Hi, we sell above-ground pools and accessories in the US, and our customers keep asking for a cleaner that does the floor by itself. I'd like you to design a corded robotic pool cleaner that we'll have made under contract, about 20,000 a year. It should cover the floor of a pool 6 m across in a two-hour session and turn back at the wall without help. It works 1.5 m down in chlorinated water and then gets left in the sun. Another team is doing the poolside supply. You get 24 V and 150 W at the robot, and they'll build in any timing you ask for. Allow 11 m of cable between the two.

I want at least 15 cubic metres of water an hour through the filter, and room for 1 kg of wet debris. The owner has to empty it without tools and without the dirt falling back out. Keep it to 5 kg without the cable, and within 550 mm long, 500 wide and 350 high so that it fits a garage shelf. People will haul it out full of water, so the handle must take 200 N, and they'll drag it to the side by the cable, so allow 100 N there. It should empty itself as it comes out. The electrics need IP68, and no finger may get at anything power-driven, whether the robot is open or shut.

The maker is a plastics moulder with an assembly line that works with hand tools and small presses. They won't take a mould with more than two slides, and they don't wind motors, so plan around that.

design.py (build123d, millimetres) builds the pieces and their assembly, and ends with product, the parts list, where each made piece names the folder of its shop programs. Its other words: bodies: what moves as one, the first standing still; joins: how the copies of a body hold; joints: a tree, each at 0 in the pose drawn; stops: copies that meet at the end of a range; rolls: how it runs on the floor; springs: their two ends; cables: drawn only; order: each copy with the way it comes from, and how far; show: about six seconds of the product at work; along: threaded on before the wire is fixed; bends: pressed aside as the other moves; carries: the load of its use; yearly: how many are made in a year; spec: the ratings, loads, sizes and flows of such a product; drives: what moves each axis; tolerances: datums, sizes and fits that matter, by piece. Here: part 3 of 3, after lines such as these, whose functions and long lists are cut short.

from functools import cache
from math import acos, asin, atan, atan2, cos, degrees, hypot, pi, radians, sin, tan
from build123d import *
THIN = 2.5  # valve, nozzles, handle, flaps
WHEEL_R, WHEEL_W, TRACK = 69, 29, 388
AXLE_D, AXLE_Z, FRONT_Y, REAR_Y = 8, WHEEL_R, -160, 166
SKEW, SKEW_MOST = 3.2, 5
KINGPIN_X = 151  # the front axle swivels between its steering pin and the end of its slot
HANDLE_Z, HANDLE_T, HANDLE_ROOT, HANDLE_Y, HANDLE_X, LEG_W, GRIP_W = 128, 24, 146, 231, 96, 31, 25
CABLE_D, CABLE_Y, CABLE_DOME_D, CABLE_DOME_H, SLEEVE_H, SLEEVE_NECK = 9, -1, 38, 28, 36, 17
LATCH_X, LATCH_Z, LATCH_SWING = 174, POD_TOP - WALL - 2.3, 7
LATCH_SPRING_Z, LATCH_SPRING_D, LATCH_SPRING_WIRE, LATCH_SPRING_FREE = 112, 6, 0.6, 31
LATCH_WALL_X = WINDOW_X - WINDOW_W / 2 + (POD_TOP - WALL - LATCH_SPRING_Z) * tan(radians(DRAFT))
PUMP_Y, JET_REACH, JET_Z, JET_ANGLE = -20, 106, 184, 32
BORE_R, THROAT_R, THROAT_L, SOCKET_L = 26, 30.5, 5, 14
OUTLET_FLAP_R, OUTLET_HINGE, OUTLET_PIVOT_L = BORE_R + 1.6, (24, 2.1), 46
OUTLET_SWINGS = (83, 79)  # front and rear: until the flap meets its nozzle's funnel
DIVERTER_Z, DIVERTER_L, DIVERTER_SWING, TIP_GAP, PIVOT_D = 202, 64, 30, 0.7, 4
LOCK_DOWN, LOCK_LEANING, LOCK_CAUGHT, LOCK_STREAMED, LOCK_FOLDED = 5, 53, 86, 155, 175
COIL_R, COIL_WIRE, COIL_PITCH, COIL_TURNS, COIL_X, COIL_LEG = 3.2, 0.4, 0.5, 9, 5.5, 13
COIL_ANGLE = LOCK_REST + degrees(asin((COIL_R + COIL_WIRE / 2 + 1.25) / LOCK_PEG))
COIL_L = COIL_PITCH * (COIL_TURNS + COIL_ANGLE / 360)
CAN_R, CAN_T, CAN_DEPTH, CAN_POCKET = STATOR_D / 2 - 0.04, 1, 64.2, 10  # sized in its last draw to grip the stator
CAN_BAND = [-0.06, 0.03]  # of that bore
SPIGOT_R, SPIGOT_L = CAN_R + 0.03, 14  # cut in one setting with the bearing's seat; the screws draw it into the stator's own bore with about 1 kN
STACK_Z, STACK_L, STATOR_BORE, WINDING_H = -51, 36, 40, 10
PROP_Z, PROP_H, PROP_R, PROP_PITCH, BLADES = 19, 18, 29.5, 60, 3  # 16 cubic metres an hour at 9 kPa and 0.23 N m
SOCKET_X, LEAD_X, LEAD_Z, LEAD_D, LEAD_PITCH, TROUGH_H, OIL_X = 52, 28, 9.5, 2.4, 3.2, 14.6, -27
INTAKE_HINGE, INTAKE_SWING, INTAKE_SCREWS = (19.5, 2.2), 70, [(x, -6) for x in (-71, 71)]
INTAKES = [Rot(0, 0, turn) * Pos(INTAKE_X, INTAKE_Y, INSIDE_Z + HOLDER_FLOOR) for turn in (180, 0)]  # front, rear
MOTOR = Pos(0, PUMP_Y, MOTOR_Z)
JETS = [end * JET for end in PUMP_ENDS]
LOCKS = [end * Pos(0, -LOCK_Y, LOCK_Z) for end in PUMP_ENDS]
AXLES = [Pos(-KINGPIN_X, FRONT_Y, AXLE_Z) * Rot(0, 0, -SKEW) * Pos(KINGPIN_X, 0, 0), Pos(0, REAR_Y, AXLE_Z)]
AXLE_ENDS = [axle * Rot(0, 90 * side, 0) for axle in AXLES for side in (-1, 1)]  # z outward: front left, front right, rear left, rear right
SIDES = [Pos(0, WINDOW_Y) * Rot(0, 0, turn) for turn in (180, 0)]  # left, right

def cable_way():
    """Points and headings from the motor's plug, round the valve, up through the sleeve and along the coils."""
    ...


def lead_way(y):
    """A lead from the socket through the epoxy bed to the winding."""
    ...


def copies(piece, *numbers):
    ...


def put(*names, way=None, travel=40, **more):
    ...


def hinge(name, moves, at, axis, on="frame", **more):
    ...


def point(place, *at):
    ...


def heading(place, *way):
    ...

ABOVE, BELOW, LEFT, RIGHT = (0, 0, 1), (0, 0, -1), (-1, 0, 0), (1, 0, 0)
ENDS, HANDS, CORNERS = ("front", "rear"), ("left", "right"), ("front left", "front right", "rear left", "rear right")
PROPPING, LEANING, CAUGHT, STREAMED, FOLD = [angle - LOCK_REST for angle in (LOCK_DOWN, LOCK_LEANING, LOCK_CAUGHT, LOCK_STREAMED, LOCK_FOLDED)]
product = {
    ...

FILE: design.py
    "joins": [
        ["Front nozzle-1", "Valve half-1", "snap"], ["Rear nozzle-1", "Valve half-1", "snap"], ["Front nozzle-1", "Valve half-2", "snap"], ["Rear nozzle-1", "Valve half-2", "snap"],
        ["Cable sleeve-1", "Cable dome-1", "snap"], ["Ear clamp-1", "Cable sleeve-1", "crimp"],
        ["Stator-1", "Motor can-1", "press"], ["Motor cap-1", "Motor can-1", "press"], ["Rotor-1", "Shaft-1", "press"], ["Shaft seal-1", "Motor cap-1", "press"], ["Lead grommet-1", "Motor cap-1", "press"],
        *[[ring_copy, "Shaft-1", "press"] for ring_copy in copies("Bearing inner ring", 1, 2)],
        ["Bearing outer ring-1", "Motor cap-1", "glue"], ["Bearing outer ring-2", "Motor can-1", "glue"],  # cured under the wave washer's preload; the lower one takes the propeller's thrust
        ["Potting-1", "Motor cap-1", "glue"], ["Potting-1", "Motor socket-1", "glue"],
        *[[piece, "Filter bag-1", "sew"] for piece in ("Bag wall-1", "Bag well-1", "Well cage-1", *copies("Pleat spacer", 1, 2, 3, 4))],
        ["Bag well-1", "Well cage-1", "sew"], ["Bag cord-1", "Bag wall-1", "sew"],
        *[[piece, "Base-1", "snap"] for piece in ("Steering pin-1", *copies("Drain flap", 1, 2, 3))],
    ],
    "joints": [
        hinge("pump", "rotor", point(MOTOR, 0, 0, 0), ABOVE),
        hinge("diverter", "diverter flap", (0, PUMP_Y, DIVERTER_Z), RIGHT, range=[-DIVERTER_SWING, DIVERTER_SWING], after={"front lock": CAUGHT, "rear lock": CAUGHT}, holds_by="load"),
        *[hinge(f"{end} lock", f"{end} lock bar", point(lock, 0, 0, 0), heading(lock, *RIGHT), range=[PROPPING, FOLD], holds_by="load", after={f"{other} lock": CAUGHT, "diverter": swing})
          for end, other, lock, swing in zip(ENDS, ENDS[::-1], LOCKS, (DIVERTER_SWING, -DIVERTER_SWING))],
        *[hinge(f"{end} outlet", f"{end} outlet flap", point(jet, 0, *OUTLET_HINGE), heading(jet, *LEFT), range=[0, swing], holds_by="load") for end, jet, swing in zip(ENDS, JETS, OUTLET_SWINGS)],
        *[hinge(f"{end} intake", f"{end} intake flap", point(place, 0, *INTAKE_HINGE), heading(place, *LEFT), range=[0, INTAKE_SWING], holds_by="load") for end, place in zip(ENDS, INTAKES)],
        *[hinge(f"{hand} latch", f"{hand} latch lever", point(side, LATCH_X, 0, LATCH_Z), heading(side, 0, 1, 0), range=[0, LATCH_SWING]) for hand, side in zip(HANDS, SIDES)],
        hinge("steering", "front axle", (-KINGPIN_X, FRONT_Y, AXLE_Z), ABOVE, range=[SKEW - SKEW_MOST, SKEW], holds_by="load"),
        *[hinge(f"{corner} wheel", f"{corner} wheel", point(end, 0, 0, TRACK / 2), heading(AXLES[n // 2], *RIGHT), on=("front axle", "frame")[n // 2])
          for n, (corner, end) in enumerate(zip(CORNERS, AXLE_ENDS))],
    ],
    "stops": [
        *[{"joint": "diverter", "at": at, "between": ["Diverter-1", "Valve half-1"]} for at in (-DIVERTER_SWING, DIVERTER_SWING)],
        *[{"joint": f"{end} lock", "at": PROPPING, "between": [f"Lock bar-{n}", "Valve half-1"]} for n, end in enumerate(ENDS, 1)],
        *[{"joint": f"{end} outlet", "at": 0, "between": [f"Outlet flap-{n}", "Valve half-1"]} for n, end in enumerate(ENDS, 1)],
        *[{"joint": f"{end} outlet", "at": swing, "between": [f"Outlet flap-{n}", f"{end.capitalize()} nozzle-1"]} for n, (end, swing) in enumerate(zip(ENDS, OUTLET_SWINGS), 1)],
        *[{"joint": f"{end} intake", "at": at, "between": [f"Intake flap-{n}", other]} for n, end in enumerate(ENDS, 1) for at, other in ((0, "Bag holder-1"), (INTAKE_SWING, f"Intake frame-{n}"))],
        *[{"joint": f"{hand} latch", "at": at, "between": [f"Latch-{n}", f"Latch housing-{n}"]} for n, hand in enumerate(HANDS, 1) for at in (0, LATCH_SWING)],
        *[{"joint": "steering", "at": at, "between": ["Axle-1", "Base-1"]} for at in (SKEW - SKEW_MOST, SKEW)],
    ],
    "bends": [["Lock catch-1", piece] for piece in ("Diverter-1", *copies("Lock bar", 1, 2))],
    "drives": [{"joint": "pump", "by": ["Stator-1", "Rotor-1"], "rated": 0.25, "peak": 0.45, "speed": 3200 * 6, "brake": False}],
    # No wheel is driven: the jet pushes with 8 N along the floor, for about 0.35 m/s
    "rolls": {"along": [0, 1, 0], "wheels": [[f"{corner} wheel", f"Wheel-{n}"] for n, corner in enumerate(CORNERS, 1)]},
    "springs": [
        *[{"copy": f"Latch spring-{n}", "from": ["frame", point(side, LATCH_WALL_X, 0, LATCH_SPRING_Z)], "to": [f"{hand} latch lever", point(side, LATCH_X - THIN / 2, 0, LATCH_SPRING_Z)]}
          for n, (hand, side) in enumerate(zip(HANDS, SIDES), 1)],
        *[{"copy": f"Lock spring-{n}", "from": ["frame", point(lock, COIL_X, -COIL_LEG, -COIL_R)], "to": [f"{end} lock bar", point(lock * Rot(COIL_ANGLE, 0, 0), COIL_X + COIL_L, COIL_LEG, -COIL_R)]}
          for n, (end, lock) in enumerate(zip(ENDS, LOCKS), 1)],
    ],
    # One rail: 24 V AC at the motor, 6.3 A running and 12 A at the start, from a 27 V poolside transformer, whose box also holds fuse, switch, run capacitor and reversing timer (pauses of 2 s).
    # Supply plug -> floating cable, 3 x 1 mm2 (common, main, auxiliary; rated 10 A, it drops 2.7 V) -> motor plug and potted socket -> three leads -> stator and its thermal cut-out.
    # A metre of the cable is 27 g of copper and 33 g of foamed polyethylene, and displaces 64 g of water.
    # The robot has no brake, encoder, sensor or board; the switch on the supply stops it.
    "cables": [
        {"d": CABLE_D, "finish": "#8a8b8e rubber", "through": cable_way()},  # 8 of its 12.2 m
        *[{"d": LEAD_D, "finish": f"{colour} rubber", "through": lead_way(PUMP_Y + k * LEAD_PITCH)} for k, colour in ((-1, "black"), (0, "white"), (1, "red"))],
    ],
    "order": [
        {"group": "cap", "steps": [put("Motor cap-1"), put("Shaft seal-1", way=BELOW), put("Lead grommet-1", way=BELOW)]},
        {"group": "armature", "steps": [
            put("Shaft-1"), put("Rotor-1", way=BELOW, travel=80),
            *[put(f"Bearing outer ring-{n}", f"Bearing inner ring-{n}", way=way, travel=50) for n, way in ((1, ABOVE), (2, BELOW))]]},
        {"group": "can", "steps": [put("Motor can-1"), put("Wave washer-1", way=ABOVE, travel=90), put("Stator-1", way=ABOVE, travel=80)]},
        {"group": "motor", "steps": [
            put("@cap"), put("@armature", way=BELOW, travel=60), put("Can seal-1", way=BELOW, travel=90), put("@can", way=BELOW, travel=90), put(*copies("Can screw", 1, 2, 3, 4), way=BELOW, travel=90),
            put("Motor socket-1", way=ABOVE), put("Potting-1", in_place="poured"),  # on the leads, which are drawn through the grommet as the can closes
            put("Oil washer-1", way=ABOVE), put("Oil screw-1", way=ABOVE), put("Propeller-1", way=ABOVE), put("Propeller washer-1", way=ABOVE), put("Propeller screw-1", way=ABOVE)]},
        *[{"group": f"{end} lock", "steps": [put(f"Lock bar-{n}"), put(f"Lock spring-{n}", way=way)]} for n, (end, way) in enumerate(zip(ENDS, (RIGHT, LEFT)), 1)],
        {"group": "pump", "steps": [
            put("Valve half-1"), put("Diverter-1", way=LEFT, travel=60), put("Lock catch-1", way=LEFT, travel=60), put("@front lock", way=LEFT), put("@rear lock", way=LEFT), put("Valve half-2", way=LEFT, travel=60),
            put(*copies("Valve screw", 1, 2, 3), way=RIGHT, travel=70), put(*copies("Valve screw", 4, 5, 6), way=LEFT, travel=70),
            put("@motor", way=BELOW), put(*copies("Post screw", 1, 2, 3, 4), way=ABOVE, travel=110),
            put("Motor plug-1", way=ABOVE, travel=110)]},
        {"group": "handle", "steps": [put("Handle bottom-1"), put("Handle top-1", way=ABOVE), put(*copies("Grip screw", 1, 2, 3, 4), way=BELOW)]},
        *[{"group": f"{hand} lever", "steps": [put(f"Latch-{n}"), put(f"Latch spring-{n}", way=way)]} for n, (hand, way) in enumerate(zip(HANDS, (RIGHT, LEFT)), 1)],
        *[{"group": f"{hand} latch", "steps": [put(f"Latch housing-{n}"), put(f"@{hand} lever", way=ABOVE, travel=80)]} for n, hand in enumerate(HANDS, 1)],
        {"group": "cable entry", "steps": [put("Cable sleeve-1"), put("Sleeve shim-1", way=BELOW), put("Ear clamp-1", way=BELOW), put("Cable dome-1", way=ABOVE, travel=70)]},
        {"group": "bag", "steps": [
            put("Well cage-1"), put("Filter bag-1", way=BELOW, travel=130), put("Bag well-1", way=BELOW, travel=130), put("Bag wall-1", way=BELOW, travel=130),
            put(*copies("Pleat spacer", 1, 2, 3, 4), way=ABOVE, travel=80)]},
        {"group": "filter", "steps": [
            put("Bag holder-1"), put(*copies("Intake flap", 1, 2), way=ABOVE), put(*copies("Intake frame", 1, 2), way=ABOVE), put(*copies("Intake screw", 1, 2, 3, 4), way=BELOW),
            put(*copies("Hoop", 1, 2), way=ABOVE), put("@bag", way=ABOVE, travel=130),
            put("Bag cord-1", in_place="tied")]},  # it comes with the hem, stretched over the holder's lip
        *[{"group": f"{end} jet", "steps": [put(f"{end.capitalize()} nozzle-1"), put(f"Outlet flap-{n}", way=heading(jet, *BELOW))]} for n, (end, jet) in enumerate(zip(ENDS, JETS), 1)],
        {"group": "chassis", "steps": [
            put("Base-1"), put(*copies("Drain flap", 1, 2, 3), way=BELOW),
            *[put(f"Axle-{n}", way=heading(place, *RIGHT), travel=400) for n, place in enumerate(AXLES, 1)],
            *[put(f"{piece}-{n}", way=heading(end, *ABOVE), travel=60) for n, end in enumerate(AXLE_ENDS, 1) for piece in ("Spacer", "Wheel", "Axle washer")],
            *[put(f"Clip-{n}", way=heading(end, *LEFT), travel=25) for n, end in enumerate(AXLE_ENDS, 1)],
            put("Steering pin-1", way=ABOVE), put("@filter", way=ABOVE, travel=100)]},
        put("Hood-1"), put("@handle", way=ABOVE, travel=130), put(*copies("Handle screw", 1, 2, 3, 4), way=BELOW, travel=60),
        put("Rubbing strip-1", way=LEFT), put("Rubbing strip-2", way=RIGHT), put(*copies("Strip screw", 1, 2), way=RIGHT, travel=20), put(*copies("Strip screw", 3, 4), way=LEFT, travel=20),
        put("@left latch", way=BELOW, travel=70), put("@right latch", way=BELOW, travel=70), put(*copies("Latch screw", 1, 2, 3, 4), way=BELOW, travel=80),
        put("@cable entry", way=ABOVE), put(*copies("Dome screw", 1, 2), way=ABOVE, travel=70),
        put(*copies("Float", 1, 2), way=BELOW, travel=130), put(*copies("Float washer", 1, 2, 3, 4), way=BELOW, travel=90), put(*copies("Float screw", 1, 2, 3, 4), way=BELOW, travel=100),
        put("@pump", way=BELOW, travel=140), put(*copies("Hanger screw", 1, 2, 3, 4), way=BELOW, travel=190),
        *[put(f"@{end} jet", way=heading(jet, *ABOVE), travel=60) for end, jet in zip(ENDS, JETS)],
        # The tags clip onto the cable and the plug is moulded onto its end
        put("Cable grip-1", in_place="threaded"), put("Orange tag-1", "Yellow tag-1", in_place="wound"), put("Supply plug-1", way=LEFT),
        put("@chassis", way=BELOW, travel=120),  # the deck pushes both latches aside on their ramps, and they spring back under it
    ],
    # Forward on the rear jet. In the pause the rear lock bar falls onto its catch, and the front one pushes the flap past centre and props it.
    # Back on the front jet: as the flap seats, its horn lets the rear bar drop.
    "show": [
        {"move": {"pump": 720, "rear lock": STREAMED, "front lock": LEANING, "front intake": INTAKE_SWING, "rear intake": INTAKE_SWING}, "seconds": 0.6},
        {"move": {"pump": 1440, "diverter": -DIVERTER_SWING, "rear outlet": OUTLET_SWINGS[1], "steering": SKEW}, "seconds": 0.4},
        {"move": {"pump": 4320, "roll": -600}, "seconds": 1.6, "steady": True},
        {"move": {"rear lock": CAUGHT, "rear outlet": 0, "front intake": 0, "rear intake": 0}, "seconds": 0.3},
        {"move": {"diverter": -10, "front lock": 14}, "seconds": 0.25},
        {"move": {"diverter": 3, "front lock": -2}, "seconds": 0.2},
        {"move": {"diverter": LOCK_DOWN + 1, "front lock": PROPPING}, "seconds": 0.15},
        {"move": {"pump": 4680, "diverter": DIVERTER_SWING, "front lock": STREAMED, "front outlet": OUTLET_SWINGS[0], "front intake": INTAKE_SWING, "rear intake": INTAKE_SWING}, "seconds": 0.4},
        {"move": {"pump": 5040, "rear lock": LEANING, "steering": SKEW - SKEW_MOST}, "seconds": 0.2},
        {"move": {"pump": 8280, "roll": 0}, "seconds": 1.8, "steady": True},
    ],
    "tolerances": {
        "Motor can": {"features": [{"at": [CAN_R, 0, STACK_Z + STACK_L / 2], "size": CAN_BAND}]},
        "Motor cap": {"features": [{"at": [0, SPIGOT_R, -SPIGOT_L / 2], "size": "h8", "position": 0.05}]},
    },
    "carries": [{"on": ["Bag holder-1"], "newtons": 10}],  # wet debris
    "spec": {
        "grams": 5000, "volts": 24, "watts": 150,
        "ip": 68,  # motor and connector; the hood floods
        "loads": [{"on": "Handle bottom-1", "newtons": 200, "way": [0, 1, 0], "at": [0, HANDLE_Y - GRIP_W + 3, HANDLE_Z - 2]},  # lifted out full of water
                  {"on": "Cable dome-1", "newtons": 100, "way": [0, 0, 1]}],  # drawn to the pool's side by its cable
        # The water comes in at the intakes and through the felt; its way is named from the propeller on
        "flows": [{"of": "water", "bar": 0.1, "in": point(MOTOR, 0, 22, PROP_Z), "out": point(jet, 0, -15, THROAT_L + 3),
                   "open": {"diverter": swing, f"{end} lock": STREAMED, f"{other} lock": LEANING, f"{end} outlet": lift}}
                  for end, other, jet, swing, lift in zip(ENDS, ENDS[::-1], JETS, (DIVERTER_SWING, -DIVERTER_SWING), OUTLET_SWINGS)],
    },
}
